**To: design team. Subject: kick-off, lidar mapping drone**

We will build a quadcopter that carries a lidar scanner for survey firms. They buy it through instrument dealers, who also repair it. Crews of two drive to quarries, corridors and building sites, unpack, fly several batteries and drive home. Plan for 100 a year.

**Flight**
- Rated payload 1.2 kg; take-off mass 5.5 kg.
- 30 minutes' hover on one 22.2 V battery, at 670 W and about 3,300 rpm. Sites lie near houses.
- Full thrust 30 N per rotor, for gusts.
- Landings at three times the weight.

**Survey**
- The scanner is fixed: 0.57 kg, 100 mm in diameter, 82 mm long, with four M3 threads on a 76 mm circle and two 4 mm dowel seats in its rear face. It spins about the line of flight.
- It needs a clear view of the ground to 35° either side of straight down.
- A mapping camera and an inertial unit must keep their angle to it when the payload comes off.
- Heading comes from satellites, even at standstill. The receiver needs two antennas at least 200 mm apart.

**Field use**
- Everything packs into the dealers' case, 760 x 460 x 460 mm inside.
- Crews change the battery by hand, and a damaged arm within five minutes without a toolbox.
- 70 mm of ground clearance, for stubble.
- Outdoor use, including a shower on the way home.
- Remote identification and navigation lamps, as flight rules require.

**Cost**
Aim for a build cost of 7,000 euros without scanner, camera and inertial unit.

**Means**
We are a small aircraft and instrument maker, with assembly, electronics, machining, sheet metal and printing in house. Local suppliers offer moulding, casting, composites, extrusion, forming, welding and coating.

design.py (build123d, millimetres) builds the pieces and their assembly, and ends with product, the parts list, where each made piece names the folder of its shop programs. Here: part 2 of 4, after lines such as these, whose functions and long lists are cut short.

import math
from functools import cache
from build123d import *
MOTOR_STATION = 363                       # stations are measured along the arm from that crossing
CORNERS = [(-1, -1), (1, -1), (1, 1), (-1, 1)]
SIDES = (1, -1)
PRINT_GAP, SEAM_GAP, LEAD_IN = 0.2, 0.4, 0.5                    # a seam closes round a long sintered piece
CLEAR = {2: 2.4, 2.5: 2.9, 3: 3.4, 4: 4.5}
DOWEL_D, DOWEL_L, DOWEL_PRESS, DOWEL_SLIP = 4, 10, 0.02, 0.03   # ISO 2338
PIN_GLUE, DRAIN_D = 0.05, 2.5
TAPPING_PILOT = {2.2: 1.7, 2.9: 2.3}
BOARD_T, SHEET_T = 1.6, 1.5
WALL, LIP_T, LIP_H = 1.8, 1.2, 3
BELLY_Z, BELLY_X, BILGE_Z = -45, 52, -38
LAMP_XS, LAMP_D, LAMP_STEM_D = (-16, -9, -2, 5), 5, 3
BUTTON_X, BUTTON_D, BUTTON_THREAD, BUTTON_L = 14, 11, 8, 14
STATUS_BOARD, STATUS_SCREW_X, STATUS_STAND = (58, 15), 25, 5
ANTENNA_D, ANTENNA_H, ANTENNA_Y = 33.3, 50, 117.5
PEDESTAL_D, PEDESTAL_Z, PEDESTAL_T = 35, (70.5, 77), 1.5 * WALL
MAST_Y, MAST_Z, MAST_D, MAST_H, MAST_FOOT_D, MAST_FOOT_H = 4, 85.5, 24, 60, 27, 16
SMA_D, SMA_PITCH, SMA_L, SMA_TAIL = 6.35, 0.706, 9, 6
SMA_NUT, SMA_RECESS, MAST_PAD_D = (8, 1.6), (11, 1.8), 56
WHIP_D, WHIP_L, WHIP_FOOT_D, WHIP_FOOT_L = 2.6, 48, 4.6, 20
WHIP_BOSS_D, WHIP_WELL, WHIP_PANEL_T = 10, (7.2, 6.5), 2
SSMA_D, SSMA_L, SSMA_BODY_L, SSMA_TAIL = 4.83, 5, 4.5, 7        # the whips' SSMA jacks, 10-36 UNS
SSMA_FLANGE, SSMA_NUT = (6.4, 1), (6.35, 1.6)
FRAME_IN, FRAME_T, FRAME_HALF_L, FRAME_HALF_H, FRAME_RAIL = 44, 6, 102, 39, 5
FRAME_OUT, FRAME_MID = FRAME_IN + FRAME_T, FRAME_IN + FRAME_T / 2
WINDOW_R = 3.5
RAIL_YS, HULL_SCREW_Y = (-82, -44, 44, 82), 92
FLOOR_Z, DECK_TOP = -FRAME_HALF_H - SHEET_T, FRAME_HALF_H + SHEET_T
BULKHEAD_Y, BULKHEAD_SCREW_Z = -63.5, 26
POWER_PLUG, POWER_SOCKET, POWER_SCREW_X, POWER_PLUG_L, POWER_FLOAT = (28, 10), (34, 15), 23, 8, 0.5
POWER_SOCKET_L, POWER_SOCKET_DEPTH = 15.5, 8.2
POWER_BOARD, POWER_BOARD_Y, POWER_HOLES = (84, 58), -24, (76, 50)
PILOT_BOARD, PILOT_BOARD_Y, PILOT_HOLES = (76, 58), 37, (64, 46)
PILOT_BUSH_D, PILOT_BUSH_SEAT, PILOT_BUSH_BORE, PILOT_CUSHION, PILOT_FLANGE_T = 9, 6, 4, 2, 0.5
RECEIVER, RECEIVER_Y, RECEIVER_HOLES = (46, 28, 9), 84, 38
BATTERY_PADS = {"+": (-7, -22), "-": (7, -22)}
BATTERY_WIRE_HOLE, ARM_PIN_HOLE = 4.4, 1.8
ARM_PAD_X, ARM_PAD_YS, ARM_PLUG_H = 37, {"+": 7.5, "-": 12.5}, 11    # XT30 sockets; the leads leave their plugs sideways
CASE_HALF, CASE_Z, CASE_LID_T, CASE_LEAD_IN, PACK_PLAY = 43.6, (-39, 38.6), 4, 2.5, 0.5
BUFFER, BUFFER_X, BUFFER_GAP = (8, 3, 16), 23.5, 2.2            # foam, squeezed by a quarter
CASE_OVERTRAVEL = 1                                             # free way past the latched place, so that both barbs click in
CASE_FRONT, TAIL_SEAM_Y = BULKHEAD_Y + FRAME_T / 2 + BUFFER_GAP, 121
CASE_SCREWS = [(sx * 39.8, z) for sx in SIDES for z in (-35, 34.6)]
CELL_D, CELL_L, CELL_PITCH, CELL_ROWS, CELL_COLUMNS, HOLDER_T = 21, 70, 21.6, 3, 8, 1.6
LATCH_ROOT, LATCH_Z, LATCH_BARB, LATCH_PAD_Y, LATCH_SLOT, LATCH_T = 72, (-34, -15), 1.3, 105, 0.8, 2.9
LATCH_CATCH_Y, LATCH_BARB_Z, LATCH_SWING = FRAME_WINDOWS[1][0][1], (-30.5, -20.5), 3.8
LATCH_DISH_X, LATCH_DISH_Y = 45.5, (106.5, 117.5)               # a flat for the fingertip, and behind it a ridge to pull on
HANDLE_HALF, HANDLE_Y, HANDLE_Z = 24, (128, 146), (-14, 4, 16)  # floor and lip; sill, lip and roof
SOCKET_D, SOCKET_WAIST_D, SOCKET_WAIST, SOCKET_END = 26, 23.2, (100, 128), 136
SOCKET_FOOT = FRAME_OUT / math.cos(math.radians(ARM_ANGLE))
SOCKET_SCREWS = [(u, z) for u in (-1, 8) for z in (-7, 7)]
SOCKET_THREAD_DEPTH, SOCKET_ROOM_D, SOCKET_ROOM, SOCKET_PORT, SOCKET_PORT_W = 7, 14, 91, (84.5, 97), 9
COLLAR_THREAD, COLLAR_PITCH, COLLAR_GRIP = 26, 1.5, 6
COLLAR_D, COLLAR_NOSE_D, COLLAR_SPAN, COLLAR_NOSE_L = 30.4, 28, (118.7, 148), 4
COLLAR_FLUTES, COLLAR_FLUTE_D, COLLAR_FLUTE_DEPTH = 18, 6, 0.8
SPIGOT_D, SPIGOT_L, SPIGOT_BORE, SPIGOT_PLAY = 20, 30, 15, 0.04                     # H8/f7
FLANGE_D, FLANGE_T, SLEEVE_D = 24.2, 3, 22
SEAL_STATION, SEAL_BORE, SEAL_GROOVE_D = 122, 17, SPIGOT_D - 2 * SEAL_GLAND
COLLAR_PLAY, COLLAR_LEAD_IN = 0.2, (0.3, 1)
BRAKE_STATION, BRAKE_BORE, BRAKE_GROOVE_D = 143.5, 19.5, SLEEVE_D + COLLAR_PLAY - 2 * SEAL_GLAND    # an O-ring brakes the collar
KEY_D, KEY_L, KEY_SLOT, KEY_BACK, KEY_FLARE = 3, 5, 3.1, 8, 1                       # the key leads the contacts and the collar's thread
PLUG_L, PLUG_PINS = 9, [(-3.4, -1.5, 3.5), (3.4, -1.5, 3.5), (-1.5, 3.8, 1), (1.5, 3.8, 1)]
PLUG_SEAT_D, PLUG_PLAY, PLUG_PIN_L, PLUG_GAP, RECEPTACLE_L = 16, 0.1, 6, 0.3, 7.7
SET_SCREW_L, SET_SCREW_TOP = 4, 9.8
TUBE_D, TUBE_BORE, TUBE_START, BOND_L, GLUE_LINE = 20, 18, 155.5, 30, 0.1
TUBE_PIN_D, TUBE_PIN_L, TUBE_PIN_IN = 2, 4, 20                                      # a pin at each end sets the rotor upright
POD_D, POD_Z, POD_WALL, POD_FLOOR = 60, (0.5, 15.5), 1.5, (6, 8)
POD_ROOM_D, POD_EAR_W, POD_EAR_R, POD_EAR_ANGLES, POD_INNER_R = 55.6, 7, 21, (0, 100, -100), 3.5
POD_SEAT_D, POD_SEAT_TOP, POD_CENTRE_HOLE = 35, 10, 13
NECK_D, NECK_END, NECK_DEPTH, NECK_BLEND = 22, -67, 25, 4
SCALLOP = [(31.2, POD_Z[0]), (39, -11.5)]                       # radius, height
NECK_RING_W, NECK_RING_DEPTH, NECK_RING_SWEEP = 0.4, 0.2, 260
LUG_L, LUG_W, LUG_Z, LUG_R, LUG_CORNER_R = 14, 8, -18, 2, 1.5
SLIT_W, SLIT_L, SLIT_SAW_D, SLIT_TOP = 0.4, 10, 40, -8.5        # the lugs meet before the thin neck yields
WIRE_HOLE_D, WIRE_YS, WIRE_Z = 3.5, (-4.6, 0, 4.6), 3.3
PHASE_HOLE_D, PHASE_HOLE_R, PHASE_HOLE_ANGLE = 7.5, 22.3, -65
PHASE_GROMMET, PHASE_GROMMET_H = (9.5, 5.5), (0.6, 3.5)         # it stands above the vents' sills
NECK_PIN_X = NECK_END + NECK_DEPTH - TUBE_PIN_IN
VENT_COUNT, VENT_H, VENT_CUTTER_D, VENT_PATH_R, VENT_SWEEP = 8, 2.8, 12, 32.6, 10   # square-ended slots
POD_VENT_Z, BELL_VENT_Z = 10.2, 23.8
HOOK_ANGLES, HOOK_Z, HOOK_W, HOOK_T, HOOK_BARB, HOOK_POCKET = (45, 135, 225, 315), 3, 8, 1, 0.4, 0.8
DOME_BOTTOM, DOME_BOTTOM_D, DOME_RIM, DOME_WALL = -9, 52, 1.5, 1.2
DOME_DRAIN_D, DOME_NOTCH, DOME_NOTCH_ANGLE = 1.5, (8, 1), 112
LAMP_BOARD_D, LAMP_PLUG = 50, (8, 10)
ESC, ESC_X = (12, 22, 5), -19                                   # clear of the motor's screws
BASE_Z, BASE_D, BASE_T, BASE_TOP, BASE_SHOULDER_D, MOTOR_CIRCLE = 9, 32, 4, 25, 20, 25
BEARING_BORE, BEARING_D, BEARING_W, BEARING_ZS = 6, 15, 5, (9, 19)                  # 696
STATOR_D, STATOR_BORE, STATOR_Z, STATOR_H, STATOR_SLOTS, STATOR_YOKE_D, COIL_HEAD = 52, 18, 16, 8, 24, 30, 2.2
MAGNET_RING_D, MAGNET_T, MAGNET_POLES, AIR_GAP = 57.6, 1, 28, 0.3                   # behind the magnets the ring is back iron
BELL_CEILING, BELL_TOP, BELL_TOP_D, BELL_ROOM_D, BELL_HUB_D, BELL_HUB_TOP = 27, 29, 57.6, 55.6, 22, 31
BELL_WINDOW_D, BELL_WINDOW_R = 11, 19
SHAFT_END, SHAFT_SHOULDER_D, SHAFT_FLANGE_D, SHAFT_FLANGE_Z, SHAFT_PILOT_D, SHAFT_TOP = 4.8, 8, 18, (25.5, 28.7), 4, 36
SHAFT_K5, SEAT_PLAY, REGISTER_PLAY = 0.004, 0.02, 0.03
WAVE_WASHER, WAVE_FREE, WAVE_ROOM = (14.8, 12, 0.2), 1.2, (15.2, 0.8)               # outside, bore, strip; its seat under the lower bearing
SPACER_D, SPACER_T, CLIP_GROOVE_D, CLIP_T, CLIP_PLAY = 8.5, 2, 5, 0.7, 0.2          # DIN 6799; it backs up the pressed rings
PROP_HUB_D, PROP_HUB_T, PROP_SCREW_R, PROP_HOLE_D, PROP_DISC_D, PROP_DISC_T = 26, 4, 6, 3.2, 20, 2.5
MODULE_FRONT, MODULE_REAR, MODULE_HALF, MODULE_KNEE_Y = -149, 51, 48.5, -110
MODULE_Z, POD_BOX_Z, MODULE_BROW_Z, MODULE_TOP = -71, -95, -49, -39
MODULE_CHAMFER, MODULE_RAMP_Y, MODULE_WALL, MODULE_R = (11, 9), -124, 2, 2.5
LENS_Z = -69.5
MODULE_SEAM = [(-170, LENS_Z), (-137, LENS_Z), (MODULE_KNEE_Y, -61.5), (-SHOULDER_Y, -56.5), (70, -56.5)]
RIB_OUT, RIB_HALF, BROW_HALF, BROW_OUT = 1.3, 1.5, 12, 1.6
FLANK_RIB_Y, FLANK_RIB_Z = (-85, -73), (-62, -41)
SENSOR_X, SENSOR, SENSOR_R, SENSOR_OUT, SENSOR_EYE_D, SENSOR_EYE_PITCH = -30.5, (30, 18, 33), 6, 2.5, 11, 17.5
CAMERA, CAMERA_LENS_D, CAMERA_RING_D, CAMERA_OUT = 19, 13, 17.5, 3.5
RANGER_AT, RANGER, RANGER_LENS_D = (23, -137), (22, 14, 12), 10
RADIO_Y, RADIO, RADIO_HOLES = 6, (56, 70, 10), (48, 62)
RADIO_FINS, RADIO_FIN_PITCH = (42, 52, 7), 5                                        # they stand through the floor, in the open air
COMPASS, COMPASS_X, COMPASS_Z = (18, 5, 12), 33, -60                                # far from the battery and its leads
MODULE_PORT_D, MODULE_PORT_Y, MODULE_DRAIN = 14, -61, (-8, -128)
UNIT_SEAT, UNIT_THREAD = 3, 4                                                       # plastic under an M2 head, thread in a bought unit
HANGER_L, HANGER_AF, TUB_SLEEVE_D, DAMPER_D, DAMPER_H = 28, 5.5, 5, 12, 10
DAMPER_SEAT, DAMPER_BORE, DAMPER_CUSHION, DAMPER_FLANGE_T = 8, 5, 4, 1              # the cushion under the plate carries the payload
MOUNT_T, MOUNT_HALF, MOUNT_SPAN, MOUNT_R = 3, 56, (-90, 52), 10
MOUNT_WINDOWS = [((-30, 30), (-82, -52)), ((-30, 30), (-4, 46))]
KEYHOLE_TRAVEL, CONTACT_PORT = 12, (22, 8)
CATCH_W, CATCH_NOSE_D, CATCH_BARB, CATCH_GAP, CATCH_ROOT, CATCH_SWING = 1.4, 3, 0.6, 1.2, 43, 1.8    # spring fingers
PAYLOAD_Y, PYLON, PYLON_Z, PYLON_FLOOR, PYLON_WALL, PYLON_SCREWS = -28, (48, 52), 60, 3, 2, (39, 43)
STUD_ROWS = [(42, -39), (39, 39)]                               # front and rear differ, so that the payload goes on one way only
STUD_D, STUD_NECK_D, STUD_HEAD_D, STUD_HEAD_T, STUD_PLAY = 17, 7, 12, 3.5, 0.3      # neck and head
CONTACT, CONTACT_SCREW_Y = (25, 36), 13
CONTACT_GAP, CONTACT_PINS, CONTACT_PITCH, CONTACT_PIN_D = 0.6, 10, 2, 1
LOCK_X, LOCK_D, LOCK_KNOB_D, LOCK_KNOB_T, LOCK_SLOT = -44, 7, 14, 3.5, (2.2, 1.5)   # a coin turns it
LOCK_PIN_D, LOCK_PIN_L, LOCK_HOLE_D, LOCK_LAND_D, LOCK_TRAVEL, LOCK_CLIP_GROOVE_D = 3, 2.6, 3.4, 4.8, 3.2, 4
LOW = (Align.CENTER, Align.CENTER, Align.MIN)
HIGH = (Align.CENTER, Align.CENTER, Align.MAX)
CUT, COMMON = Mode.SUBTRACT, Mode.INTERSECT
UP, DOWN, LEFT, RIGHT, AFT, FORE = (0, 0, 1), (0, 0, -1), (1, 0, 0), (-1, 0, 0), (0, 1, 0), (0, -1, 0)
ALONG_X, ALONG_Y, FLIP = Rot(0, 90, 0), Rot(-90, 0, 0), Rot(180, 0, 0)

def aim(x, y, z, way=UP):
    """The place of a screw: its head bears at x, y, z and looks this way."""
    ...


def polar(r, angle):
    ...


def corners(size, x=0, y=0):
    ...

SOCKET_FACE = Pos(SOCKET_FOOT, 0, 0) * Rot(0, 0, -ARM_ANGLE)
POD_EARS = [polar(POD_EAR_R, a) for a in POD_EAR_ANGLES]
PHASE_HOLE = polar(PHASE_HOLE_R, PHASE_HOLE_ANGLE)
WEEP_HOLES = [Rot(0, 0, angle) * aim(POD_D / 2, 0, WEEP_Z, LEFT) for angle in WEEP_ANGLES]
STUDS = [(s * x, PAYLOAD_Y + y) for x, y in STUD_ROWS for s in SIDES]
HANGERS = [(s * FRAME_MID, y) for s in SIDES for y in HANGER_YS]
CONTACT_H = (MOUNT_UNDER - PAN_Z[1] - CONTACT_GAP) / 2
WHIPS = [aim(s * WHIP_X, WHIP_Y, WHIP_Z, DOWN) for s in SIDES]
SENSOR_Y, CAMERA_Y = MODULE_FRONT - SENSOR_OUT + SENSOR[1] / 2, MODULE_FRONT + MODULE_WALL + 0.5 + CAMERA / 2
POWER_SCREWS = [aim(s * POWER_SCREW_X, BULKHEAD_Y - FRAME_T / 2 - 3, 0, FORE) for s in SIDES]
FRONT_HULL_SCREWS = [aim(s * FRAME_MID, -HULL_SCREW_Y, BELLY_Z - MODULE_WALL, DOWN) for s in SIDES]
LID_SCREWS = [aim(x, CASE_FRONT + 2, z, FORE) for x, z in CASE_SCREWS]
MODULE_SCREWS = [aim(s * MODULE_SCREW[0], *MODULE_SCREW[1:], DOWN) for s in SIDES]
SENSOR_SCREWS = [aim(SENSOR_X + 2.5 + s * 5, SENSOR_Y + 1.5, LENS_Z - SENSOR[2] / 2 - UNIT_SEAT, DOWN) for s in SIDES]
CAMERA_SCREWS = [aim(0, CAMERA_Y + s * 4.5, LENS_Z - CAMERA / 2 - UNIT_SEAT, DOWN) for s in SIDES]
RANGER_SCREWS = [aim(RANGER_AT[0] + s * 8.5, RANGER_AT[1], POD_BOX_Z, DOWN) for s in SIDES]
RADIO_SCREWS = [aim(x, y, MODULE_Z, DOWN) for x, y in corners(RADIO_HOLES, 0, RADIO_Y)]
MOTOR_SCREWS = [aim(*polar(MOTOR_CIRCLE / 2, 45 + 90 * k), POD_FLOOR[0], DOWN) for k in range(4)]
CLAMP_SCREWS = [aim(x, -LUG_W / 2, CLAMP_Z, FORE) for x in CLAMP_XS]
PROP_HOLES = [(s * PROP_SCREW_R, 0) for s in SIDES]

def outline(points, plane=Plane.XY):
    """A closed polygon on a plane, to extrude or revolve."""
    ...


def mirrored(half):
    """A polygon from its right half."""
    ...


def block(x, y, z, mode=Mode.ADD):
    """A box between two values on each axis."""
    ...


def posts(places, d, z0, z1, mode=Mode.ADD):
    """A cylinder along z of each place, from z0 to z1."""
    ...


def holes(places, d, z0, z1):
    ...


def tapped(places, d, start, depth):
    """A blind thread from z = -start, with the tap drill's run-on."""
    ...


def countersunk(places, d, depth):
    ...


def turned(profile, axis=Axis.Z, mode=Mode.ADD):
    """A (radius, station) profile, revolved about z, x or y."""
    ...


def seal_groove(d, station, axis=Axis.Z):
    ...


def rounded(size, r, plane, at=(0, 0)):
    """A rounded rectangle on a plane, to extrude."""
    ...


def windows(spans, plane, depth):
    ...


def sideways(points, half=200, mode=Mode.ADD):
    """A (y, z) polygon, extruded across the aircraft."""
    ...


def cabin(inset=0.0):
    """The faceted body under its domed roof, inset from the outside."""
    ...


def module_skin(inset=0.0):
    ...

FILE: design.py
def board(size, screws, d=3.2):
    with BuildPart() as p:
        extrude(rounded(size, 3, Plane.XY), BOARD_T)
        holes(corners(screws), d, 0, BOARD_T)
    return p.part


ARM_PADS = [{pole: (sx * ARM_PAD_X, sy * y) for pole, y in ARM_PAD_YS.items()} for sx, sy in CORNERS]


def make_power_board():
    with BuildPart() as p:
        add(board(POWER_BOARD, POWER_HOLES))
        holes(BATTERY_PADS.values(), BATTERY_WIRE_HOLE, 0, BOARD_T)
        holes([at for pads in ARM_PADS for at in pads.values()], ARM_PIN_HOLE, 0, BOARD_T)
    return p.part


def make_autopilot_board():
    return board(PILOT_BOARD, PILOT_HOLES, PILOT_BUSH_SEAT)


def make_status_board():
    with BuildPart() as p:
        extrude(rounded(STATUS_BOARD, 2, Plane.XY), BOARD_T)
        holes([(s * STATUS_SCREW_X, 0) for s in SIDES], 2.4, 0, BOARD_T)
        holes([(BUTTON_X, 0)], BUTTON_THREAD + 0.6, 0, BOARD_T)
    return p.part


def make_lamp_board():
    with BuildPart() as p:
        Cylinder(LAMP_BOARD_D / 2, BOARD_T, align=LOW)
        holes(POD_EARS, 2.7, 0, BOARD_T)
    return p.part


# ================================================================ battery
PACK_HALF, PACK_FRONT = CELL_L / 2 + HOLDER_T, CASE_FRONT + CASE_LID_T
PACK_REAR = PACK_FRONT + CELL_COLUMNS * CELL_PITCH + 2


@cache
def make_battery_case():
    """Its rear end is the aircraft's tail, with a finger hold; a latch is cut free in each side."""
    inner_x, inner_z = CASE_HALF - WALL, (CASE_Z[0] + WALL, CASE_Z[1] - WALL)
    (floor, lip), (sill, brow, top) = HANDLE_Y, HANDLE_Z
    with BuildPart() as room:
        block((-inner_x, inner_x), (CASE_FRONT, 170), inner_z)
        add(cabin(WALL), mode=COMMON)
        block((-HANDLE_HALF - WALL, HANDLE_HALF + WALL), (floor - WALL, 170), (sill - WALL, top + WALL), CUT)
    with BuildPart() as p:
        block((-CASE_HALF, CASE_HALF), (PACK_FRONT, TAIL_SEAM_Y), CASE_Z)
        block((-70, 70), (TAIL_SEAM_Y, 170), CASE_Z)
        block((-70, 70), (LATCH_PAD_Y, TAIL_SEAM_Y), LATCH_Z)
        add(cabin(), mode=COMMON)
        add(room.part, mode=CUT)
        with BuildSketch(Plane.YZ) as hold:
            Polygon((floor, sill), (170, sill), (170, brow), (lip, brow), (lip, top), (floor, top), align=None)
            fillet(hold.vertices(), 3)
        extrude(amount=HANDLE_HALF, both=True, mode=CUT)
        posts(LID_SCREWS, 4.8, 2 - CASE_LID_T, -10)
        holes(LID_SCREWS, TAPPING_PILOT[2.2], 0, -7.5)
        for s in SIDES:
            for z in (-8, 20):
                block((s * (PACK_HALF + PRINT_GAP), s * (inner_x + 1)), (PACK_FRONT, PACK_REAR), (z - 0.6, z + 0.6))
                block((s * (PACK_HALF - 8), s * (inner_x + 1)), (PACK_REAR + PACK_PLAY, PACK_REAR + PACK_PLAY + WALL), (z - 3, z + 3))
            block((s * (CASE_HALF - LATCH_T), s * CASE_HALF), (LATCH_ROOT - 12, TAIL_SEAM_Y), (inner_z[0], LATCH_Z[1] + 2))
            wall = (s * (CASE_HALF - LATCH_T), s * 70)
            block(wall, (LATCH_ROOT, TAIL_SEAM_Y), (LATCH_Z[0] - LATCH_SLOT, LATCH_Z[0]), CUT)
            block(wall, (LATCH_ROOT, TAIL_SEAM_Y), (LATCH_Z[1], LATCH_Z[1] + LATCH_SLOT), CUT)
            block(wall, (TAIL_SEAM_Y - LATCH_SLOT, TAIL_SEAM_Y), LATCH_Z, CUT)
            block((s * LATCH_DISH_X, s * 70), LATCH_DISH_Y, LATCH_Z, CUT)
            catch = LATCH_CATCH_Y
            barb = [(CASE_HALF - 1, catch - 7), (CASE_HALF, catch - 7), (FRAME_IN + LATCH_BARB, catch - 1.5), (FRAME_IN + LATCH_BARB, catch), (CASE_HALF - 1, catch)]
            extrude(outline([(s * x, y) for x, y in barb], Plane.XY.offset(LATCH_BARB_Z[0])), LATCH_BARB_Z[1] - LATCH_BARB_Z[0], dir=UP)
    return p.part


@cache
def make_battery_lid():
    with BuildPart() as p:
        block((-CASE_HALF, CASE_HALF), (CASE_FRONT, PACK_FRONT), CASE_Z)
        chamfer(p.faces().sort_by(Axis.Y)[0].edges(), CASE_LEAD_IN)
        for z in ((-31, -9), (9, 30)):
            block((-PACK_HALF + 3, PACK_HALF - 3), (CASE_FRONT + WALL, PACK_FRONT), z, CUT)
        extrude(rounded([v + 2 * PRINT_GAP for v in POWER_PLUG], 2, Plane.XZ.offset(-CASE_FRONT)), CASE_LID_T, both=True, mode=CUT)
        for x, z in CASE_SCREWS:
            block((x - math.copysign(2.3, x), 2 * x), (CASE_FRONT, CASE_FRONT + 2), (z - math.copysign(2.3, z), 2 * z), CUT)
        holes(LID_SCREWS, CLEAR[2], 0, -CASE_LID_T)
    return p.part


@cache
def make_cell_pack():
    low, high = CASE_Z[0] + WALL, CASE_Z[1] - WALL - PACK_PLAY
    with BuildPart() as p:
        for s in SIDES:
            block((s * CELL_L / 2, s * PACK_HALF), (PACK_FRONT, PACK_REAR), (low, high))
        cells = [Pos(0, PACK_FRONT + 2 + CELL_PITCH * (i + 0.5), low + CELL_PITCH * (k + 0.5)) * ALONG_X for i in range(CELL_COLUMNS) for k in range(CELL_ROWS)]
        posts(cells, CELL_D, -CELL_L / 2, CELL_L / 2)
        block((-CELL_L / 2, CELL_L / 2), (PACK_FRONT, PACK_FRONT + 110), (high - 6.5, high - 6.5 + BOARD_T))
        block((-CELL_L / 2, CELL_L / 2), (PACK_FRONT, PACK_FRONT + BOARD_T), (-12, high - 6))
        extrude(rounded(POWER_PLUG, 2, Plane.XZ.offset(-PACK_FRONT)), CASE_LID_T + POWER_PLUG_L)
    return p.part


def make_battery_socket():
    front, mouth = BULKHEAD_Y - FRAME_T / 2, Plane.XZ.offset(CASE_OVERTRAVEL - CASE_FRONT)
    with BuildPart() as p:
        extrude(rounded(POWER_SOCKET, WINDOW_R, mouth), POWER_SOCKET_L)
        extrude(rounded((2 * POWER_SCREW_X + 8, POWER_SOCKET[1] + 3), 3, Plane.XZ.offset(-front)), 3)
        extrude(rounded([v + 2 * POWER_FLOAT for v in POWER_PLUG], 2, mouth), POWER_SOCKET_DEPTH, mode=CUT)
        holes(POWER_SCREWS, CLEAR[3], 0, -3)
    return p.part


def make_battery_buffer():
    """It holds the battery back against its latches; drawn at its free thickness."""
    with BuildPart() as p:
        Box(*BUFFER, align=(Align.CENTER, Align.MIN, Align.CENTER))
    return p.part


# ================================================================ lower module
def below_seam(shift=0.0, mode=Mode.ADD):
    seam = [(y, z + shift) for y, z in MODULE_SEAM]
    sideways([*seam, (seam[-1][0], -120), (seam[0][0], -120)], mode=mode)


def nose_windows():
    face = Plane.XZ.offset(-MODULE_FRONT)
    extrude(rounded((SENSOR[0] + 2 * PRINT_GAP, SENSOR[2] + 2 * PRINT_GAP), SENSOR_R, face, (SENSOR_X, LENS_Z)), 6, both=True, mode=CUT)
    holes([aim(0, MODULE_FRONT, LENS_Z, FORE)], CAMERA_LENS_D + 2 * PRINT_GAP, 6, -MODULE_WALL - 0.4)


@cache
def module_shell():
    with BuildPart() as p:
        add(module_skin())
        height = (POD_BOX_Z + MODULE_R, MODULE_BROW_Z - MODULE_R)
        brow = [(BROW_HALF + BROW_OUT, MODULE_FRONT + 1), (BROW_HALF + BROW_OUT, MODULE_FRONT), (BROW_HALF, MODULE_FRONT - BROW_OUT)]
        extrude(outline(mirrored(brow), Plane.XY.offset(height[0] + 0.2)), height[1] - height[0] - 0.4, dir=UP)
        block((-BROW_HALF, BROW_HALF), (MODULE_FRONT - BROW_OUT - RIB_OUT, MODULE_FRONT), (LENS_Z - RIB_HALF, LENS_Z + RIB_HALF))
        posts([aim(0, MODULE_FRONT, LENS_Z, FORE)], CAMERA_RING_D, -1, CAMERA_OUT)
        add(module_skin(MODULE_WALL), mode=CUT)
        block((-70, 70), (MODULE_KNEE_Y - 4, 70), (MODULE_TOP - 0.5, 0), CUT)
        add(Pos(0, 0, -0.1) * cabin(), mode=CUT)
    return p.part


def flank_ribs(z):
    with BuildPart() as p:
        block((-70, 70), FLANK_RIB_Y, z)
        add(module_skin(-RIB_OUT), mode=COMMON)
        add(module_skin(1), mode=CUT)
        add(Pos(0, 0, -0.1) * cabin(), mode=CUT)
    return p.part


def compass_block(grow, depth, mode=Mode.ADD):
    """Against the inside of the module's nose."""
    with Locations((COMPASS_X, MODULE_FRONT + MODULE_WALL, COMPASS_Z)):
        Box(COMPASS[0] + 2 * grow, depth, COMPASS[2] + 2 * grow, align=(Align.CENTER, Align.MIN, Align.CENTER), mode=mode)


@cache
def make_module_top():
    with BuildPart() as extras:
        posts(MODULE_SCREWS, 7, -3, -24)
        compass_block(PRINT_GAP + LIP_T, 2)
        compass_block(PRINT_GAP, 2, CUT)
        for s in SIDES:
            block((s * (FRAME_MID - 5), s * 70), (-HULL_SCREW_Y - 5, -HULL_SCREW_Y + 5), (BELLY_Z - MODULE_WALL, BELLY_Z))
        add(module_skin(1), mode=COMMON)
    with BuildPart() as p:
        add(module_shell())
        below_seam(mode=CUT)
        add(extras.part)
        add(flank_ribs((MODULE_SEAM[-1][1] + RIB_HALF + PRINT_GAP, FLANK_RIB_Z[1])))
        nose_windows()
        holes(MODULE_SCREWS, TAPPING_PILOT[2.9], -3, -10.5)
        holes(FRONT_HULL_SCREWS, CLEAR[3], 0, -MODULE_WALL)
    return p.part


@cache
def make_module_tub():
    with BuildPart() as rim:
        below_seam(RIB_HALF)
        below_seam(-RIB_HALF, CUT)
        add(module_skin(-RIB_OUT), mode=COMMON)
        add(module_skin(1), mode=CUT)
        block((-BROW_HALF - BROW_OUT - 0.3, BROW_HALF + BROW_OUT + 0.3), (-170, MODULE_FRONT + 5), (-90, -50), CUT)
    with BuildPart() as rebate:
        add(module_skin(-0.15))
        below_seam(mode=CUT)
    with BuildPart() as seats:
        posts(MODULE_SCREWS, 8.6, 30, -3)
        posts([*SENSOR_SCREWS, *CAMERA_SCREWS], 7, 20, -UNIT_SEAT)
        posts([*RANGER_SCREWS, *RADIO_SCREWS], 6, 0, -UNIT_SEAT)
        extrude(rounded([v + 2 * MODULE_WALL for v in RADIO_FINS[:2]], 2, Plane.XY.offset(MODULE_Z), (0, RADIO_Y)), UNIT_SEAT)
        posts(HANGERS, 8, MODULE_Z, FLOOR_Z - HANGER_L)
        add(module_skin(1), mode=COMMON)
    with BuildPart() as p:
        add(module_shell())
        below_seam(mode=COMMON)
        add(rim.part)
        add(flank_ribs((FLANK_RIB_Z[0], MODULE_SEAM[-1][1])))
        add(rebate.part, mode=CUT)
        add(seats.part)
        posts(WHIPS, WHIP_BOSS_D, 0, -WHIP_WELL[1] - WHIP_PANEL_T)
        nose_windows()
        holes(WHIPS, WHIP_WELL[0], 5, -WHIP_WELL[1])
        holes(WHIPS, SSMA_D + PRINT_GAP, 0, -WHIP_WELL[1] - WHIP_PANEL_T)
        holes(MODULE_SCREWS, 6, 30, 0)
        holes(MODULE_SCREWS, CLEAR[3], 0, -3)
        holes([*SENSOR_SCREWS, *CAMERA_SCREWS], 4.4, 20, 0)
        holes([*SENSOR_SCREWS, *CAMERA_SCREWS, *RANGER_SCREWS, *RADIO_SCREWS], CLEAR[2], 0, -UNIT_SEAT)
        holes([RANGER_AT], RANGER_LENS_D + 2 * PRINT_GAP, POD_BOX_Z, POD_BOX_Z + UNIT_SEAT)
        holes(HANGERS, TUB_SLEEVE_D - DOWEL_PRESS, MODULE_Z, FLOOR_Z - HANGER_L)
        holes([(0, MODULE_PORT_Y)], MODULE_PORT_D, MODULE_Z, MODULE_Z + MODULE_WALL)
        holes([MODULE_DRAIN], DRAIN_D, POD_BOX_Z, POD_BOX_Z + UNIT_SEAT)
        with Locations((0, RADIO_Y, MODULE_Z)):
            Box(RADIO_FINS[0] + 2 * SEAM_GAP, RADIO_FINS[1] + 2 * SEAM_GAP, UNIT_SEAT, align=LOW, mode=CUT)
    return p.part


CATCH_X, CATCH_END = MOUNT_WINDOWS[1][0][1], MOUNT_WINDOWS[1][1][1]
CATCH_TIP_X = STUD_ROWS[1][0] - STUD_NECK_D / 2 + CATCH_BARB
CATCH_Y = PAYLOAD_Y + STUD_ROWS[1][1] + math.sqrt((STUD_NECK_D + CATCH_NOSE_D - CATCH_BARB) * CATCH_BARB)     # the nose lies against the neck


def contact_port(z, height):
    """Wider than the row of contacts."""
    extrude(rounded(CONTACT_PORT, 3, Plane.XY.offset(z), (0, PAYLOAD_Y)), height, mode=CUT)


@cache
def make_damper_plate():
    """Stays on the aircraft; the payload's studs enter the keyholes and slide forward, and two fingers click in behind the rear ones."""
    z, nose, finger, room = (0, MOUNT_T), CATCH_NOSE_D / 2, CATCH_X + CATCH_W, CATCH_TIP_X + CATCH_BARB
    front, end = CATCH_Y - nose, CATCH_END - (room - finger) / 2
    with BuildPart() as p:
        extrude(rounded((2 * MOUNT_HALF, MOUNT_SPAN[1] - MOUNT_SPAN[0]), MOUNT_R, Plane.XY, (0, sum(MOUNT_SPAN) / 2)), MOUNT_T)
        windows(MOUNT_WINDOWS, Plane.XY, 2 * MOUNT_T)
        with BuildSketch():
            with Locations(*((x, y + KEYHOLE_TRAVEL / 2) for x, y in STUDS)):
                SlotCenterToCenter(KEYHOLE_TRAVEL, STUD_NECK_D + 0.4, rotation=90)
            with Locations(*((x, y + KEYHOLE_TRAVEL) for x, y in STUDS)):
                Circle(STUD_HEAD_D / 2 + 0.5)
        extrude(amount=MOUNT_T, mode=CUT)
        for s in SIDES:
            block((s * CATCH_X, s * room), (front - CATCH_GAP, front), z, CUT)
            block((s * finger, s * room), (front, end), z, CUT)
            holes([(s * (finger + room) / 2, end)], room - finger, *z)
            block((s * finger, s * (CATCH_TIP_X - nose)), (front, CATCH_Y + nose), z)
            posts([(s * (CATCH_TIP_X - nose), CATCH_Y)], CATCH_NOSE_D, *z)
        holes(HANGERS, DAMPER_SEAT, *z)
        contact_port(*z)
        holes([(0, PAYLOAD_Y + s * CONTACT_SCREW_Y) for s in SIDES], CLEAR[2], *z)
        holes([(LOCK_X, PAYLOAD_Y)], LOCK_HOLE_D, *z)
    return p.part


def make_obstacle_sensor():
    face = Plane.XZ.offset(-MODULE_FRONT + SENSOR_OUT)
    middle = aim(SENSOR_X, MODULE_FRONT - SENSOR_OUT, LENS_Z, FORE)
    with BuildPart() as p:
        extrude(rounded((SENSOR[0], SENSOR[2]), SENSOR_R, face, (SENSOR_X, LENS_Z)), -SENSOR[1])
        fillet(p.faces().sort_by(Axis.Y)[0].edges(), 1)
        with BuildPart(mode=Mode.PRIVATE) as eye:
            Sphere(SENSOR_EYE_D * 0.6)
            split(bisect_by=Plane.XY.offset(SENSOR_EYE_D * 0.26))
        with Locations(middle), GridLocations(SENSOR_EYE_PITCH, SENSOR_EYE_PITCH, 2, 2), Locations((0, 0, -SENSOR_EYE_D * 0.3)):
            add(eye.part)
        posts([middle], SENSOR_EYE_D + 1, -1, 2)
        holes([middle], SENSOR_EYE_D - 1.5, 0, 2)
        with Locations(middle * Pos(0, 0, -2)):
            Sphere(4.2)
        holes(SENSOR_SCREWS, 2, -UNIT_SEAT, -UNIT_SEAT - UNIT_THREAD)
    return p.part


def make_pilot_camera():
    lens = aim(0, MODULE_FRONT, LENS_Z, FORE)
    with BuildPart() as p:
        with Locations((0, CAMERA_Y, LENS_Z)):
            Box(CAMERA, CAMERA, CAMERA)
        posts([lens], CAMERA_LENS_D, -4, CAMERA_OUT + 1)
        chamfer(p.edges().sort_by(Axis.Y)[0], 1)
        holes([lens], 5, CAMERA_OUT + 0.4, CAMERA_OUT + 1)
        holes(CAMERA_SCREWS, 2, -UNIT_SEAT, -UNIT_SEAT - UNIT_THREAD)
    return p.part


def make_rangefinder():
    with BuildPart() as p:
        extrude(rounded(RANGER[:2], 2, Plane.XY.offset(POD_BOX_Z + UNIT_SEAT), RANGER_AT), RANGER[2])
        posts([RANGER_AT], RANGER_LENS_D, POD_BOX_Z - 1, POD_BOX_Z + UNIT_SEAT)
        holes(RANGER_SCREWS, 2, -UNIT_SEAT, -UNIT_SEAT - UNIT_THREAD)
    return p.part


def make_radio():
    low = MODULE_Z + UNIT_SEAT
    with BuildPart() as p:
        extrude(rounded(RADIO[:2], 3, Plane.XY.offset(low), (0, RADIO_Y)), RADIO[2])
        with Locations((0, RADIO_Y, low)), GridLocations(RADIO_FIN_PITCH, 1, RADIO_FINS[0] // RADIO_FIN_PITCH + 1, 1):
            Box(RADIO_FINS[0] % RADIO_FIN_PITCH, *RADIO_FINS[1:], align=HIGH)
        holes(RADIO_SCREWS, 2, -UNIT_SEAT, -UNIT_SEAT - UNIT_THREAD)
    return p.part


def make_compass():
    with BuildPart() as p:
        compass_block(0, COMPASS[1])
    return p.part


def make_gnss_receiver():
    with BuildPart() as p:
        extrude(rounded(RECEIVER[:2], 2, Plane.XY), BOARD_T)
        extrude(rounded((RECEIVER_HOLES - 9, RECEIVER[1] - 2), 1, Plane.XY), RECEIVER[2])
        holes([(s * RECEIVER_HOLES / 2, 0) for s in SIDES], 3.2, 0, BOARD_T)
    return p.part


def antenna(profile):
    with BuildPart() as p:
        turned([(0, 0), *profile, (0, profile[-1][1])])
        fillet(p.edges().sort_by(Axis.Z)[-1], 1.2)
        holes([(0, 0)], SMA_RECESS[0], 0, SMA_RECESS[1])
        holes([(0, 0)], SMA_D, 0, SMA_L - PEDESTAL_T + 1)
    return p.part


def make_gnss_antenna():
    return antenna([(ANTENNA_D / 2, 0), (ANTENNA_D / 2, ANTENNA_H)])


def make_mast_antenna():
    return antenna([(MAST_FOOT_D / 2, 0), (MAST_FOOT_D / 2, MAST_FOOT_H), (MAST_D / 2, MAST_FOOT_H + 1), (MAST_D / 2, MAST_H)])


def make_antenna_jack():
    with BuildPart() as p:
        Cylinder(SMA_D / 2, SMA_L, align=LOW)
        with BuildSketch():
            RegularPolygon(4.75, 6, major_radius=False)
        extrude(amount=-2)
        Box(5.5, 5.5, SMA_TAIL, align=HIGH)
    return p.part


WHIP_PLUG_L, WHIP_THREAD = WHIP_WELL[1] - SSMA_FLANGE[1], SSMA_L - SSMA_FLANGE[1] + 0.2


def make_whip_jack():
    """Its flange lies on the floor of the well; the nut is inside the module."""
    r, (flange, t) = SSMA_D / 2, SSMA_FLANGE
    with BuildPart() as p:
        turned([(0, -SSMA_TAIL), (1.3, -SSMA_TAIL), (1.3, -SSMA_BODY_L), (r, -SSMA_BODY_L), (r, 0), (flange / 2, 0), (flange / 2, t), (r, t), (r, SSMA_L), (0, SSMA_L)])
    return p.part

def make_whip():
    plug, foot = SSMA_FLANGE[0] / 2, WHIP_FOOT_D / 2
    with BuildPart() as p:
        turned([(0, -WHIP_PLUG_L), (plug, -WHIP_PLUG_L), (plug, 0), (foot, 0), (foot, WHIP_FOOT_L), (WHIP_D / 2, WHIP_FOOT_L + 0.5), (WHIP_D / 2, WHIP_L), (0, WHIP_L)])
        holes([(0, 0)], SSMA_D, -WHIP_PLUG_L, WHIP_THREAD - WHIP_PLUG_L)
    return p.part


def make_light_pipe():
    with BuildPart() as p:
        Sphere(LAMP_D / 2, arc_size1=0, align=LOW)
        Cylinder(LAMP_STEM_D / 2, WALL + STATUS_STAND - 1.5, align=HIGH)
    return p.part


def make_power_button():
    with BuildPart() as p:
        Cylinder(BUTTON_D / 2, 4.5, align=LOW)
        fillet(p.edges().sort_by(Axis.Z)[-1], 3.5)
        Cylinder(BUTTON_THREAD / 2, BUTTON_L, align=HIGH)
    return p.part


def make_hanger():
    with BuildPart() as p:
        with BuildSketch():
            RegularPolygon(HANGER_AF / 2, 6, major_radius=False)
        extrude(amount=-HANGER_L)
        Cylinder(1.5, 6, align=LOW)
        holes([(0, 0)], 3, -HANGER_L, 8 - HANGER_L)
    return p.part


def make_tub_sleeve():
    """Through the module's floor, so that the damper screws clamp metal and not nylon."""
    return tube(TUB_SLEEVE_D, CLEAR[3], FLOOR_Z - HANGER_L - MODULE_Z)


def bush(d, seat, bore, below, plate, above, pinch=0):
    """A soft bush, buttoned into a plate that lies on z = 0."""
    r, top = d / 2, plate + above
    waist = [(r, plate + 1.5), (r - pinch, plate + above / 2), (r, top - 1.5)] if pinch else []
    with BuildPart() as p:
        turned([(bore / 2, -below), (r, -below), (r, 0), (seat / 2, 0), (seat / 2, plate), (r, plate), *waist, (r, top), (bore / 2, top)])
    return p.part


def ferrule(d, bore, flange_t, bush_h):
    """Two meet inside a bush, so that the screw clamps metal only; their flanges can't pass the plate."""
    with BuildPart() as p:
        Cylinder(d / 2, flange_t, align=HIGH)
        Cylinder(bore / 2, flange_t + bush_h / 2, align=HIGH)
        holes([(0, 0)], 3.1, 0, -flange_t - bush_h / 2)
    return p.part


def make_damper():
    return bush(DAMPER_D, DAMPER_SEAT, DAMPER_BORE, DAMPER_CUSHION, MOUNT_T, DAMPER_H - DAMPER_FLANGE_T, 1.5)


def make_damper_ferrule():
    return ferrule(DAMPER_D, DAMPER_BORE, DAMPER_FLANGE_T, DAMPER_CUSHION + MOUNT_T + DAMPER_H - DAMPER_FLANGE_T)


def make_autopilot_bush():
    return bush(PILOT_BUSH_D, PILOT_BUSH_SEAT, PILOT_BUSH_BORE, PILOT_CUSHION, BOARD_T, PILOT_CUSHION)


def make_autopilot_ferrule():
    return ferrule(PILOT_BUSH_D, PILOT_BUSH_BORE, PILOT_FLANGE_T, 2 * PILOT_CUSHION + BOARD_T)


def make_contact_block():
    with BuildPart() as p:
        extrude(rounded(CONTACT, 2, Plane.XY), CONTACT_H)
        chamfer(p.faces().sort_by(Axis.Z)[-1].edges(), 1)
        holes([(0, s * CONTACT_SCREW_Y) for s in SIDES], 2, 0, CONTACT_H)
    return p.part


def make_spring_contact_block():
    """The pins, pushed in, stand in one row across the slide, so that none passes over another's pad."""
    with BuildPart() as p:
        add(make_contact_block())
        with Locations((0, 0, CONTACT_H)), GridLocations(CONTACT_PITCH, 1, CONTACT_PINS, 1):
            Cone(CONTACT_PIN_D / 2, CONTACT_PIN_D / 4, CONTACT_GAP, align=LOW)
    return p.part


# ================================================================ arm coupling; each piece lies along x, at its stations
SPIGOT_START = SOCKET_END - SPIGOT_L
SOCKET_TAPS = [SOCKET_FACE * aim(0, u, z, RIGHT) for u, z in SOCKET_SCREWS]
KEY_PLACE = Pos(SOCKET_END - KEY_BACK, FLANGE_D / 2 - KEY_L, 0) * ALONG_Y
RECEPTACLE_SEAT = SPIGOT_START - PLUG_GAP - RECEPTACLE_L
# A set screw reaches into a pocket of each insert, which it holds on its shoulder and in line with the key
PLUG_SCREW = aim(SPIGOT_START + PLUG_L / 2, SET_SCREW_TOP, 0, AFT)
RECEPTACLE_SCREW = aim(RECEPTACLE_SEAT + PLUG_L / 2, SET_SCREW_TOP, 0, AFT)
SPIGOT_PIN_X = TUBE_START + TUBE_PIN_IN


def socket_profiles():
    """Outside and bore of the arm socket, from its mouth."""
    r, waist = SOCKET_D / 2, SOCKET_WAIST_D / 2
    outside = [(r - 1, SOCKET_END), (r, SOCKET_END - 1), (r, SOCKET_WAIST[1] + 1), (r - 1, SOCKET_WAIST[1]), (waist, SOCKET_WAIST[1]), (waist, SOCKET_WAIST[0]),
               (r, SOCKET_WAIST[0]), (r, SOCKET_FOOT - r)]
    bore = [(SPIGOT_D / 2 + LEAD_IN, SOCKET_END), (SPIGOT_D / 2, SOCKET_END - 1.5), (SPIGOT_D / 2, SPIGOT_START - 0.5), (PLUG_SEAT_D / 2, SPIGOT_START - 0.5),
            (PLUG_SEAT_D / 2, RECEPTACLE_SEAT), (SOCKET_ROOM_D / 2, RECEPTACLE_SEAT), (SOCKET_ROOM_D / 2, SOCKET_ROOM)]
    return outside, bore


def keyway_mouth():
    """Half of the keyway's flare, from the socket's mouth."""
    return [(0, KEY_SLOT / 2 + KEY_FLARE), (-1.5 * KEY_FLARE, KEY_SLOT / 2)]


@cache
def make_arm_socket():
    outside, bore = socket_profiles()
    with BuildPart() as p:
        turned([*outside, (0, outside[-1][1]), (0, SOCKET_ROOM), *reversed(bore)], Axis.X)
        with Locations(SOCKET_FACE):
            Box(40, 80, 40, align=(Align.MAX, Align.CENTER, Align.CENTER), mode=CUT)
        tapped(SOCKET_TAPS, 3, 0, SOCKET_THREAD_DEPTH)
        with BuildSketch(), Locations((sum(SOCKET_PORT) / 2, 0)):
            SlotOverall(SOCKET_PORT[1] - SOCKET_PORT[0], SOCKET_PORT_W)
        extrude(amount=SOCKET_D, both=True, mode=CUT)
        with BuildSketch(Plane.XZ), Locations((SOCKET_END, 0)):
            SlotCenterToCenter(2 * (KEY_BACK + 1), KEY_SLOT)
            Polygon(*keyway_mouth(), *((u, -v) for u, v in reversed(keyway_mouth())), align=None)
        extrude(amount=-SOCKET_D, mode=CUT)
        holes([RECEPTACLE_SCREW], 3, SET_SCREW_L, -SET_SCREW_L)
    return p.part


def spigot_profile():
    """Outside of the arm spigot, from the plug's end."""
    r, stub, end = (SPIGOT_D - SPIGOT_PLAY) / 2, TUBE_BORE / 2 - GLUE_LINE, TUBE_START + BOND_L
    return [(r - LEAD_IN, SPIGOT_START), (r, SPIGOT_START + 1), (r, SOCKET_END), (FLANGE_D / 2, SOCKET_END), (FLANGE_D / 2, SOCKET_END + FLANGE_T),
            (SLEEVE_D / 2, SOCKET_END + FLANGE_T), (SLEEVE_D / 2, TUBE_START), (stub, TUBE_START), (stub, end - LEAD_IN), (stub - LEAD_IN, end)]


@cache
def make_arm_spigot():
    with BuildPart() as p:
        turned([*spigot_profile(), (SPIGOT_BORE / 2, TUBE_START + BOND_L), (SPIGOT_BORE / 2, SPIGOT_START)], Axis.X)
        seal_groove(SEAL_GROOVE_D, SEAL_STATION, Axis.X)
        seal_groove(BRAKE_GROOVE_D, BRAKE_STATION, Axis.X)
        holes([KEY_PLACE], KEY_D - DOWEL_PRESS, -1, KEY_L)
        holes([ALONG_X], PLUG_SEAT_D, SPIGOT_START, SPIGOT_START + PLUG_L)
        holes([PLUG_SCREW], 3, 1, -SET_SCREW_L)
        holes([(SPIGOT_PIN_X, 0)], TUBE_PIN_D + PIN_GLUE, -TUBE_D / 2, TUBE_D / 2)
    return p.part


def collar_profiles():
    """Outside and bore of the arm collar, from its mouth."""
    (start, end), r, nose, free = COLLAR_SPAN, COLLAR_D / 2, COLLAR_NOSE_D / 2, COLLAR_THREAD / 2 + 0.2
    lip, thread, neck = SOCKET_END + FLANGE_T, SOCKET_END - COLLAR_GRIP, (SLEEVE_D + COLLAR_PLAY) / 2
    outside = [(r - LEAD_IN, start), (r, start + LEAD_IN), (r, end - COLLAR_NOSE_L - 1.2), (nose, end - COLLAR_NOSE_L), (nose, end - 0.8), (nose - 0.8, end)]
    bore = [(free, start), (free, thread), (COLLAR_THREAD / 2, thread), (COLLAR_THREAD / 2, SOCKET_END), (free, SOCKET_END), (free, lip),
            (neck + COLLAR_LEAD_IN[0], lip), (neck, lip + COLLAR_LEAD_IN[1]), (neck, end)]
    return outside, bore


@cache
def make_arm_collar():
    outside, bore = collar_profiles()
    with BuildPart() as p:
        turned([*outside, *reversed(bore)], Axis.X)
        with Locations(ALONG_X), PolarLocations((COLLAR_D + COLLAR_FLUTE_D) / 2 - COLLAR_FLUTE_DEPTH, COLLAR_FLUTES):
            Cylinder(COLLAR_FLUTE_D / 2, COLLAR_SPAN[1], align=LOW, mode=CUT)
    return p.part


def make_arm_plug():
    with BuildPart() as p:
        posts([ALONG_X], PLUG_SEAT_D - PLUG_PLAY, SPIGOT_START, SPIGOT_START + PLUG_L)
        for y, z, d in PLUG_PINS:
            posts([Pos(0, z, y) * ALONG_X], d, SPIGOT_START - PLUG_PIN_L, SPIGOT_START)
        holes([PLUG_SCREW], 3 + DOWEL_SLIP, 0, -SET_SCREW_L)
    return p.part


def make_arm_receptacle():
    with BuildPart() as p:
        posts([ALONG_X], PLUG_SEAT_D - PLUG_PLAY, RECEPTACLE_SEAT, SPIGOT_START - PLUG_GAP)
        for y, z, d in PLUG_PINS:
            holes([Pos(0, z, y) * ALONG_X], d, SPIGOT_START - PLUG_PIN_L - 0.5, SPIGOT_START)
        holes([RECEPTACLE_SCREW], 3 + DOWEL_SLIP, 0, -SET_SCREW_L)
    return p.part


def tube(d, bore, length):
    with BuildPart() as p:
        Cylinder(d / 2, length, align=LOW)
        holes([(0, 0)], bore, 0, length)
    return p.part


def pinned_tube(d, bore, length, pin_d, pin_in):
    """Cut to length, with a hole through one wall near each end."""
    with BuildPart() as p:
        add(tube(d, bore, length))
        holes([aim(0, 0, z, RIGHT) for z in (pin_in, length - pin_in)], pin_d + PIN_GLUE, 0, d)
    return p.part


TUBE_L = MOTOR_STATION + NECK_END + NECK_DEPTH - TUBE_START


def make_arm_tube():
    return pinned_tube(TUBE_D, TUBE_BORE, TUBE_L, TUBE_PIN_D, TUBE_PIN_IN)


# ================================================================ motor pod
def vents(z, angles):
    """Slots as a slitting cutter leaves them."""
    with BuildSketch(Plane.XY.offset(z)) as slots:
        for angle in angles:
            with BuildLine(mode=Mode.PRIVATE):
                path = CenterArc((0, 0), VENT_PATH_R, angle - VENT_SWEEP / 2, VENT_SWEEP)
            SlotArc(path, VENT_CUTTER_D)
    extrude(slots.sketch, VENT_H, dir=UP, mode=CUT)


POD_VENT_ANGLES = [a for k in range(VENT_COUNT) if (a := 360 / VENT_COUNT * k) != 180]
BELL_VENT_ANGLES = [360 / VENT_COUNT * (k + 0.5) for k in range(VENT_COUNT)]
NECK_RING_PATH_R = (NECK_D + VENT_CUTTER_D) / 2 - NECK_RING_DEPTH
HOOK_PATH_R, HOOK_SWEEP = POD_ROOM_D / 2 + HOOK_POCKET - VENT_CUTTER_D / 2, 12


@cache
def pod_blank():
    """The pod's outside: drum, neck and clamp lugs."""
    with BuildPart() as p:
        posts([(0, 0)], POD_D, -20, 20)
        drum = p.part
        posts([Rot(-90, 0, 0) * ALONG_X], NECK_D, NECK_END, 0)
        fillet([e for e in new_edges(drum, combined=p.part) if e.geom_type == GeomType.BSPLINE], NECK_BLEND)
        block((-80, 80), (-40, 40), (POD_Z[1], 30), CUT)
        turned([*SCALLOP, (SCALLOP[1][0], -25), (0, -25), (0, POD_Z[0])], mode=CUT)
        with BuildSketch(Plane.XY.offset(LUG_Z)), Locations((NECK_END - 5, 0)):
            RectangleRounded(LUG_L + 5, LUG_W, 1, align=(Align.MIN, Align.CENTER))
        extrude(amount=-LUG_Z - 5)
        block((NECK_END - 10, NECK_END), (-20, 20), (-30, 30), CUT)
        fillet([e for e in p.edges() if LUG_Z + 5 < e.bounding_box().min.Z and e.bounding_box().max.Z < -NECK_D / 2 + 1 and NECK_END + 1 < e.bounding_box().max.X < NECK_END + LUG_L + 1], LUG_R)
    return p.part


def pod_room():
    """The pocket for the controller, round three ears."""
    with BuildSketch(Plane.XY.offset(POD_Z[0])) as room:
        Circle(POD_ROOM_D / 2)
        for angle in POD_EAR_ANGLES:
            with Locations(polar(POD_EAR_R + 6, angle)):
                SlotCenterToCenter(12, POD_EAR_W, rotation=angle, mode=CUT)
        fillet([v for v in room.vertices() if math.hypot(v.X, v.Y) > POD_ROOM_D / 2 - 0.01 and min(abs(math.degrees(math.atan2(v.Y, v.X)) - a) for a in POD_EAR_ANGLES) < 15], POD_INNER_R)
    return room.sketch


@cache
def make_motor_pod():
    with BuildPart() as p:
        add(pod_blank())
        extrude(pod_room(), POD_FLOOR[0] - POD_Z[0], dir=UP, mode=CUT)
        turned([(0, BASE_Z), (BASE_D / 2 + 0.03, BASE_Z), (BASE_D / 2 + 0.03, POD_SEAT_TOP), (POD_SEAT_D / 2, POD_SEAT_TOP), (POD_SEAT_D / 2, POD_FLOOR[1]),
                (POD_D / 2 - POD_WALL, POD_FLOOR[1]), (POD_D / 2 - POD_WALL, POD_Z[1]), (0, POD_Z[1])], mode=CUT)
        vents(POD_VENT_Z, POD_VENT_ANGLES)
        with BuildSketch(Plane.XY.offset(HOOK_Z)):
            for angle in HOOK_ANGLES:
                with BuildLine(mode=Mode.PRIVATE):
                    path = CenterArc((0, 0), HOOK_PATH_R, angle - HOOK_SWEEP / 2, HOOK_SWEEP)
                SlotArc(path, VENT_CUTTER_D)
        extrude(amount=VENT_H, dir=UP, mode=CUT)
        holes([(0, 0)], POD_CENTRE_HOLE, 0, POD_SEAT_TOP)
        holes([(0, 0)], WAVE_ROOM[0], BASE_Z - WAVE_ROOM[1], BASE_Z)
        holes(WEEP_HOLES, DRAIN_D, 1, -POD_WALL - 1)
        holes([PHASE_HOLE], PHASE_HOLE_D, POD_FLOOR[0], POD_SEAT_TOP)
        countersunk(MOTOR_SCREWS, 3, BASE_Z - POD_FLOOR[0])
        holes(POD_EARS, 2.5, 0, POD_FLOOR[1])
        holes([ALONG_X], TUBE_D + 0.04, NECK_END, NECK_END + NECK_DEPTH)
        holes([Pos(0, y, WIRE_Z) * ALONG_X for y in WIRE_YS], WIRE_HOLE_D, NECK_END, 3 - POD_ROOM_D / 2)
        holes([(NECK_PIN_X, 0)], TUBE_PIN_D + PIN_GLUE, 0, NECK_D)
        with BuildSketch(Plane.YZ.offset(NECK_PIN_X)):
            with BuildLine(mode=Mode.PRIVATE):
                path = CenterArc((0, 0), NECK_RING_PATH_R, 90 - NECK_RING_SWEEP / 2, NECK_RING_SWEEP)
            SlotArc(path, VENT_CUTTER_D)
        extrude(amount=NECK_RING_W / 2, both=True, mode=CUT)
        with BuildSketch(Plane.XZ), Locations((NECK_END + LUG_L / 2, LUG_Z)):
            Rectangle(LUG_L + 1, 2 * LUG_CORNER_R)
            RectangleRounded(LUG_L, LUG_L, LUG_CORNER_R, align=(Align.CENTER, Align.MIN), mode=CUT)
        extrude(amount=LUG_W, both=True, mode=CUT)
        holes(CLAMP_SCREWS, CLEAR[2.5], 0, -LUG_W / 2)
        holes(CLAMP_SCREWS, 2.5, 0, -LUG_W)
        with BuildSketch(Plane.XZ), Locations((NECK_END, SLIT_TOP - SLIT_SAW_D / 2)):
            SlotCenterToCenter(2 * SLIT_L, SLIT_SAW_D)
        extrude(amount=SLIT_W / 2, both=True, mode=CUT)
    return p.part


@cache
def make_light_dome():
    """Its hooks are ramped both ways; a nail in the notch of its rim lifts it off."""
    r, low, top = POD_D / 2, DOME_BOTTOM_D / 2, POD_Z[0]
    hook = POD_ROOM_D / 2 - 0.1
    with BuildPart() as p:
        turned([(0, DOME_BOTTOM), (low, DOME_BOTTOM), (r, top - DOME_RIM), (r, top), (r - DOME_WALL, top), (r - DOME_WALL, top - DOME_RIM + 0.3),
                (low - 0.75, DOME_BOTTOM + DOME_WALL), (0, DOME_BOTTOM + DOME_WALL)])
        fillet(p.edges().filter_by(GeomType.CIRCLE).sort_by(Axis.Z)[0], 1.5)
        reach = hook + 0.1 + HOOK_BARB
        leg = [(hook - HOOK_T, -6.2), (hook, -4.6), (hook, HOOK_Z - 0.1), (reach, HOOK_Z + HOOK_BARB), (reach, HOOK_Z + 0.9), (hook - 0.1, HOOK_Z + 2.4), (hook - HOOK_T, HOOK_Z + 2.4)]
        sweep_angle = math.degrees(HOOK_W / hook)
        for angle in HOOK_ANGLES:
            revolve(outline(leg, Plane.XZ).rotate(Axis.Z, angle - sweep_angle / 2), Axis.Z, sweep_angle)
        holes([(0, 0)], DOME_DRAIN_D, DOME_BOTTOM, DOME_BOTTOM + DOME_WALL)
        with Locations(Rot(0, 0, DOME_NOTCH_ANGLE) * Pos(r, 0, top)):
            Box(4 * DOME_WALL, *DOME_NOTCH, align=HIGH, mode=CUT)
    return p.part


def make_phase_grommet():
    return bush(PHASE_GROMMET[0], PHASE_HOLE_D, PHASE_GROMMET[1], PHASE_GROMMET_H[0], POD_FLOOR[1] - POD_FLOOR[0], PHASE_GROMMET_H[1])


def make_speed_controller():
    with BuildPart() as p:
        extrude(rounded(ESC[:2], 1.5, Plane.XY.offset(POD_FLOOR[0]), (ESC_X, 0)), -ESC[2])
    return p.part


# ================================================================ motor
def base_profiles():
    """Outside and bore of the motor base, from its flange."""
    seat, top = STATOR_BORE / 2 - 0.02, BASE_Z + BASE_T
    outside = [(BASE_D / 2 - 0.3, BASE_Z), (BASE_D / 2, BASE_Z + 0.3), (BASE_D / 2, top), (BASE_SHOULDER_D / 2, top), (BASE_SHOULDER_D / 2, STATOR_Z), (seat, STATOR_Z),
               (seat, BASE_TOP - LEAD_IN), (seat - LEAD_IN, BASE_TOP)]
    lip, ring = BEARING_ZS[1] + BEARING_W, (BEARING_D + SEAT_PLAY) / 2
    bore = [(ring + 0.3, BASE_Z), (ring, BASE_Z + 0.3), (ring, lip), (POD_CENTRE_HOLE / 2, lip), (POD_CENTRE_HOLE / 2, BASE_TOP)]
    return outside, bore


@cache
def make_motor_base():
    outside, bore = base_profiles()
    with BuildPart() as p:
        turned([*outside, *reversed(bore)])
        holes(MOTOR_SCREWS, 3, POD_FLOOR[0] - BASE_Z, POD_FLOOR[0] - BASE_Z - BASE_T)
    return p.part


SLEEVE_BORE, SLEEVE_L = BEARING_BORE + 0.1, BEARING_ZS[1] - BEARING_ZS[0] - BEARING_W


def make_bearing_sleeve():
    """Between the inner rings, so that no press force goes through the balls."""
    return tube(SPACER_D, SLEEVE_BORE, SLEEVE_L)


@cache
def make_wave_washer():
    """Preloads both bearings through the lower outer ring, which slides; drawn at its free height."""
    outside, bore, strip = WAVE_WASHER
    rise = (WAVE_FREE - strip) / 2
    rims = [Edge.make_spline([(*polar(d / 2, a), rise * (1 + math.cos(math.radians(3 * a)))) for a in range(0, 360, 15)], periodic=True) for d in (outside, bore)]
    with BuildPart() as p:
        add(Solid.extrude(Face.make_surface_from_curves(*rims), (0, 0, strip)))
    return p.part


def bell_profiles():
    """Outside and inside of the rotor bell, from its rim."""
    r, seat, top, register = POD_D / 2, MAGNET_RING_D / 2 + 0.03, STATOR_Z + STATOR_H, (SHAFT_FLANGE_D + REGISTER_PLAY) / 2
    outside = [(r - 0.3, STATOR_Z), (r, STATOR_Z + 0.3), (r, top - 0.5), (BELL_TOP_D / 2 + 0.3, BELL_TOP - 0.8), (BELL_TOP_D / 2 - 0.5, BELL_TOP), (BELL_HUB_D / 2, BELL_TOP), (BELL_HUB_D / 2, BELL_HUB_TOP)]
    inside = [(seat, STATOR_Z), (seat, top), (BELL_ROOM_D / 2, top), (BELL_ROOM_D / 2, BELL_CEILING), (register + 0.3, BELL_CEILING), (register, BELL_CEILING + 0.3), (register, SHAFT_FLANGE_Z[1])]
    return outside, inside


BELL_WINDOWS = [polar(BELL_WINDOW_R, a) for a in BELL_VENT_ANGLES]


@cache
def make_rotor_bell():
    outside, inside = bell_profiles()
    with BuildPart() as p:
        turned([*outside, (0, BELL_HUB_TOP), (0, SHAFT_FLANGE_Z[1]), *reversed(inside)])
        holes([(0, 0)], SHAFT_PILOT_D + 0.2, BELL_CEILING, BELL_HUB_TOP)
        holes(PROP_HOLES, PROP_HOLE_D, BELL_CEILING, BELL_HUB_TOP)
        holes(BELL_WINDOWS, BELL_WINDOW_D, BELL_CEILING, BELL_TOP)
        vents(BELL_VENT_Z, BELL_VENT_ANGLES)
    return p.part


CLIP_Z = BEARING_ZS[0] - CLIP_PLAY - SPACER_T - CLIP_T


def shaft_profile():
    """From the lower end; the propeller's screws clamp the bell on the flange."""
    r, shoulder, flange, pilot = (BEARING_BORE + SHAFT_K5) / 2, SHAFT_SHOULDER_D / 2, SHAFT_FLANGE_D / 2, SHAFT_PILOT_D / 2
    seat, (under, top) = BEARING_ZS[1] + BEARING_W, SHAFT_FLANGE_Z
    return [(r - 0.3, SHAFT_END), (r, SHAFT_END + 0.3), (r, seat), (shoulder, seat), (shoulder, under), (flange, under), (flange, top - 0.3), (flange - 0.3, top),
            (pilot, top), (pilot, SHAFT_TOP - LEAD_IN), (pilot - LEAD_IN, SHAFT_TOP)]


@cache
def make_rotor_shaft():
    with BuildPart() as p:
        turned([(0, SHAFT_END), *shaft_profile(), (0, SHAFT_TOP)])
        turned([(CLIP_GROOVE_D / 2, CLIP_Z - 0.05), (5, CLIP_Z - 0.05), (5, CLIP_Z + CLIP_T), (CLIP_GROOVE_D / 2, CLIP_Z + CLIP_T)], mode=CUT)
        holes(PROP_HOLES, 3, *SHAFT_FLANGE_Z)
    return p.part
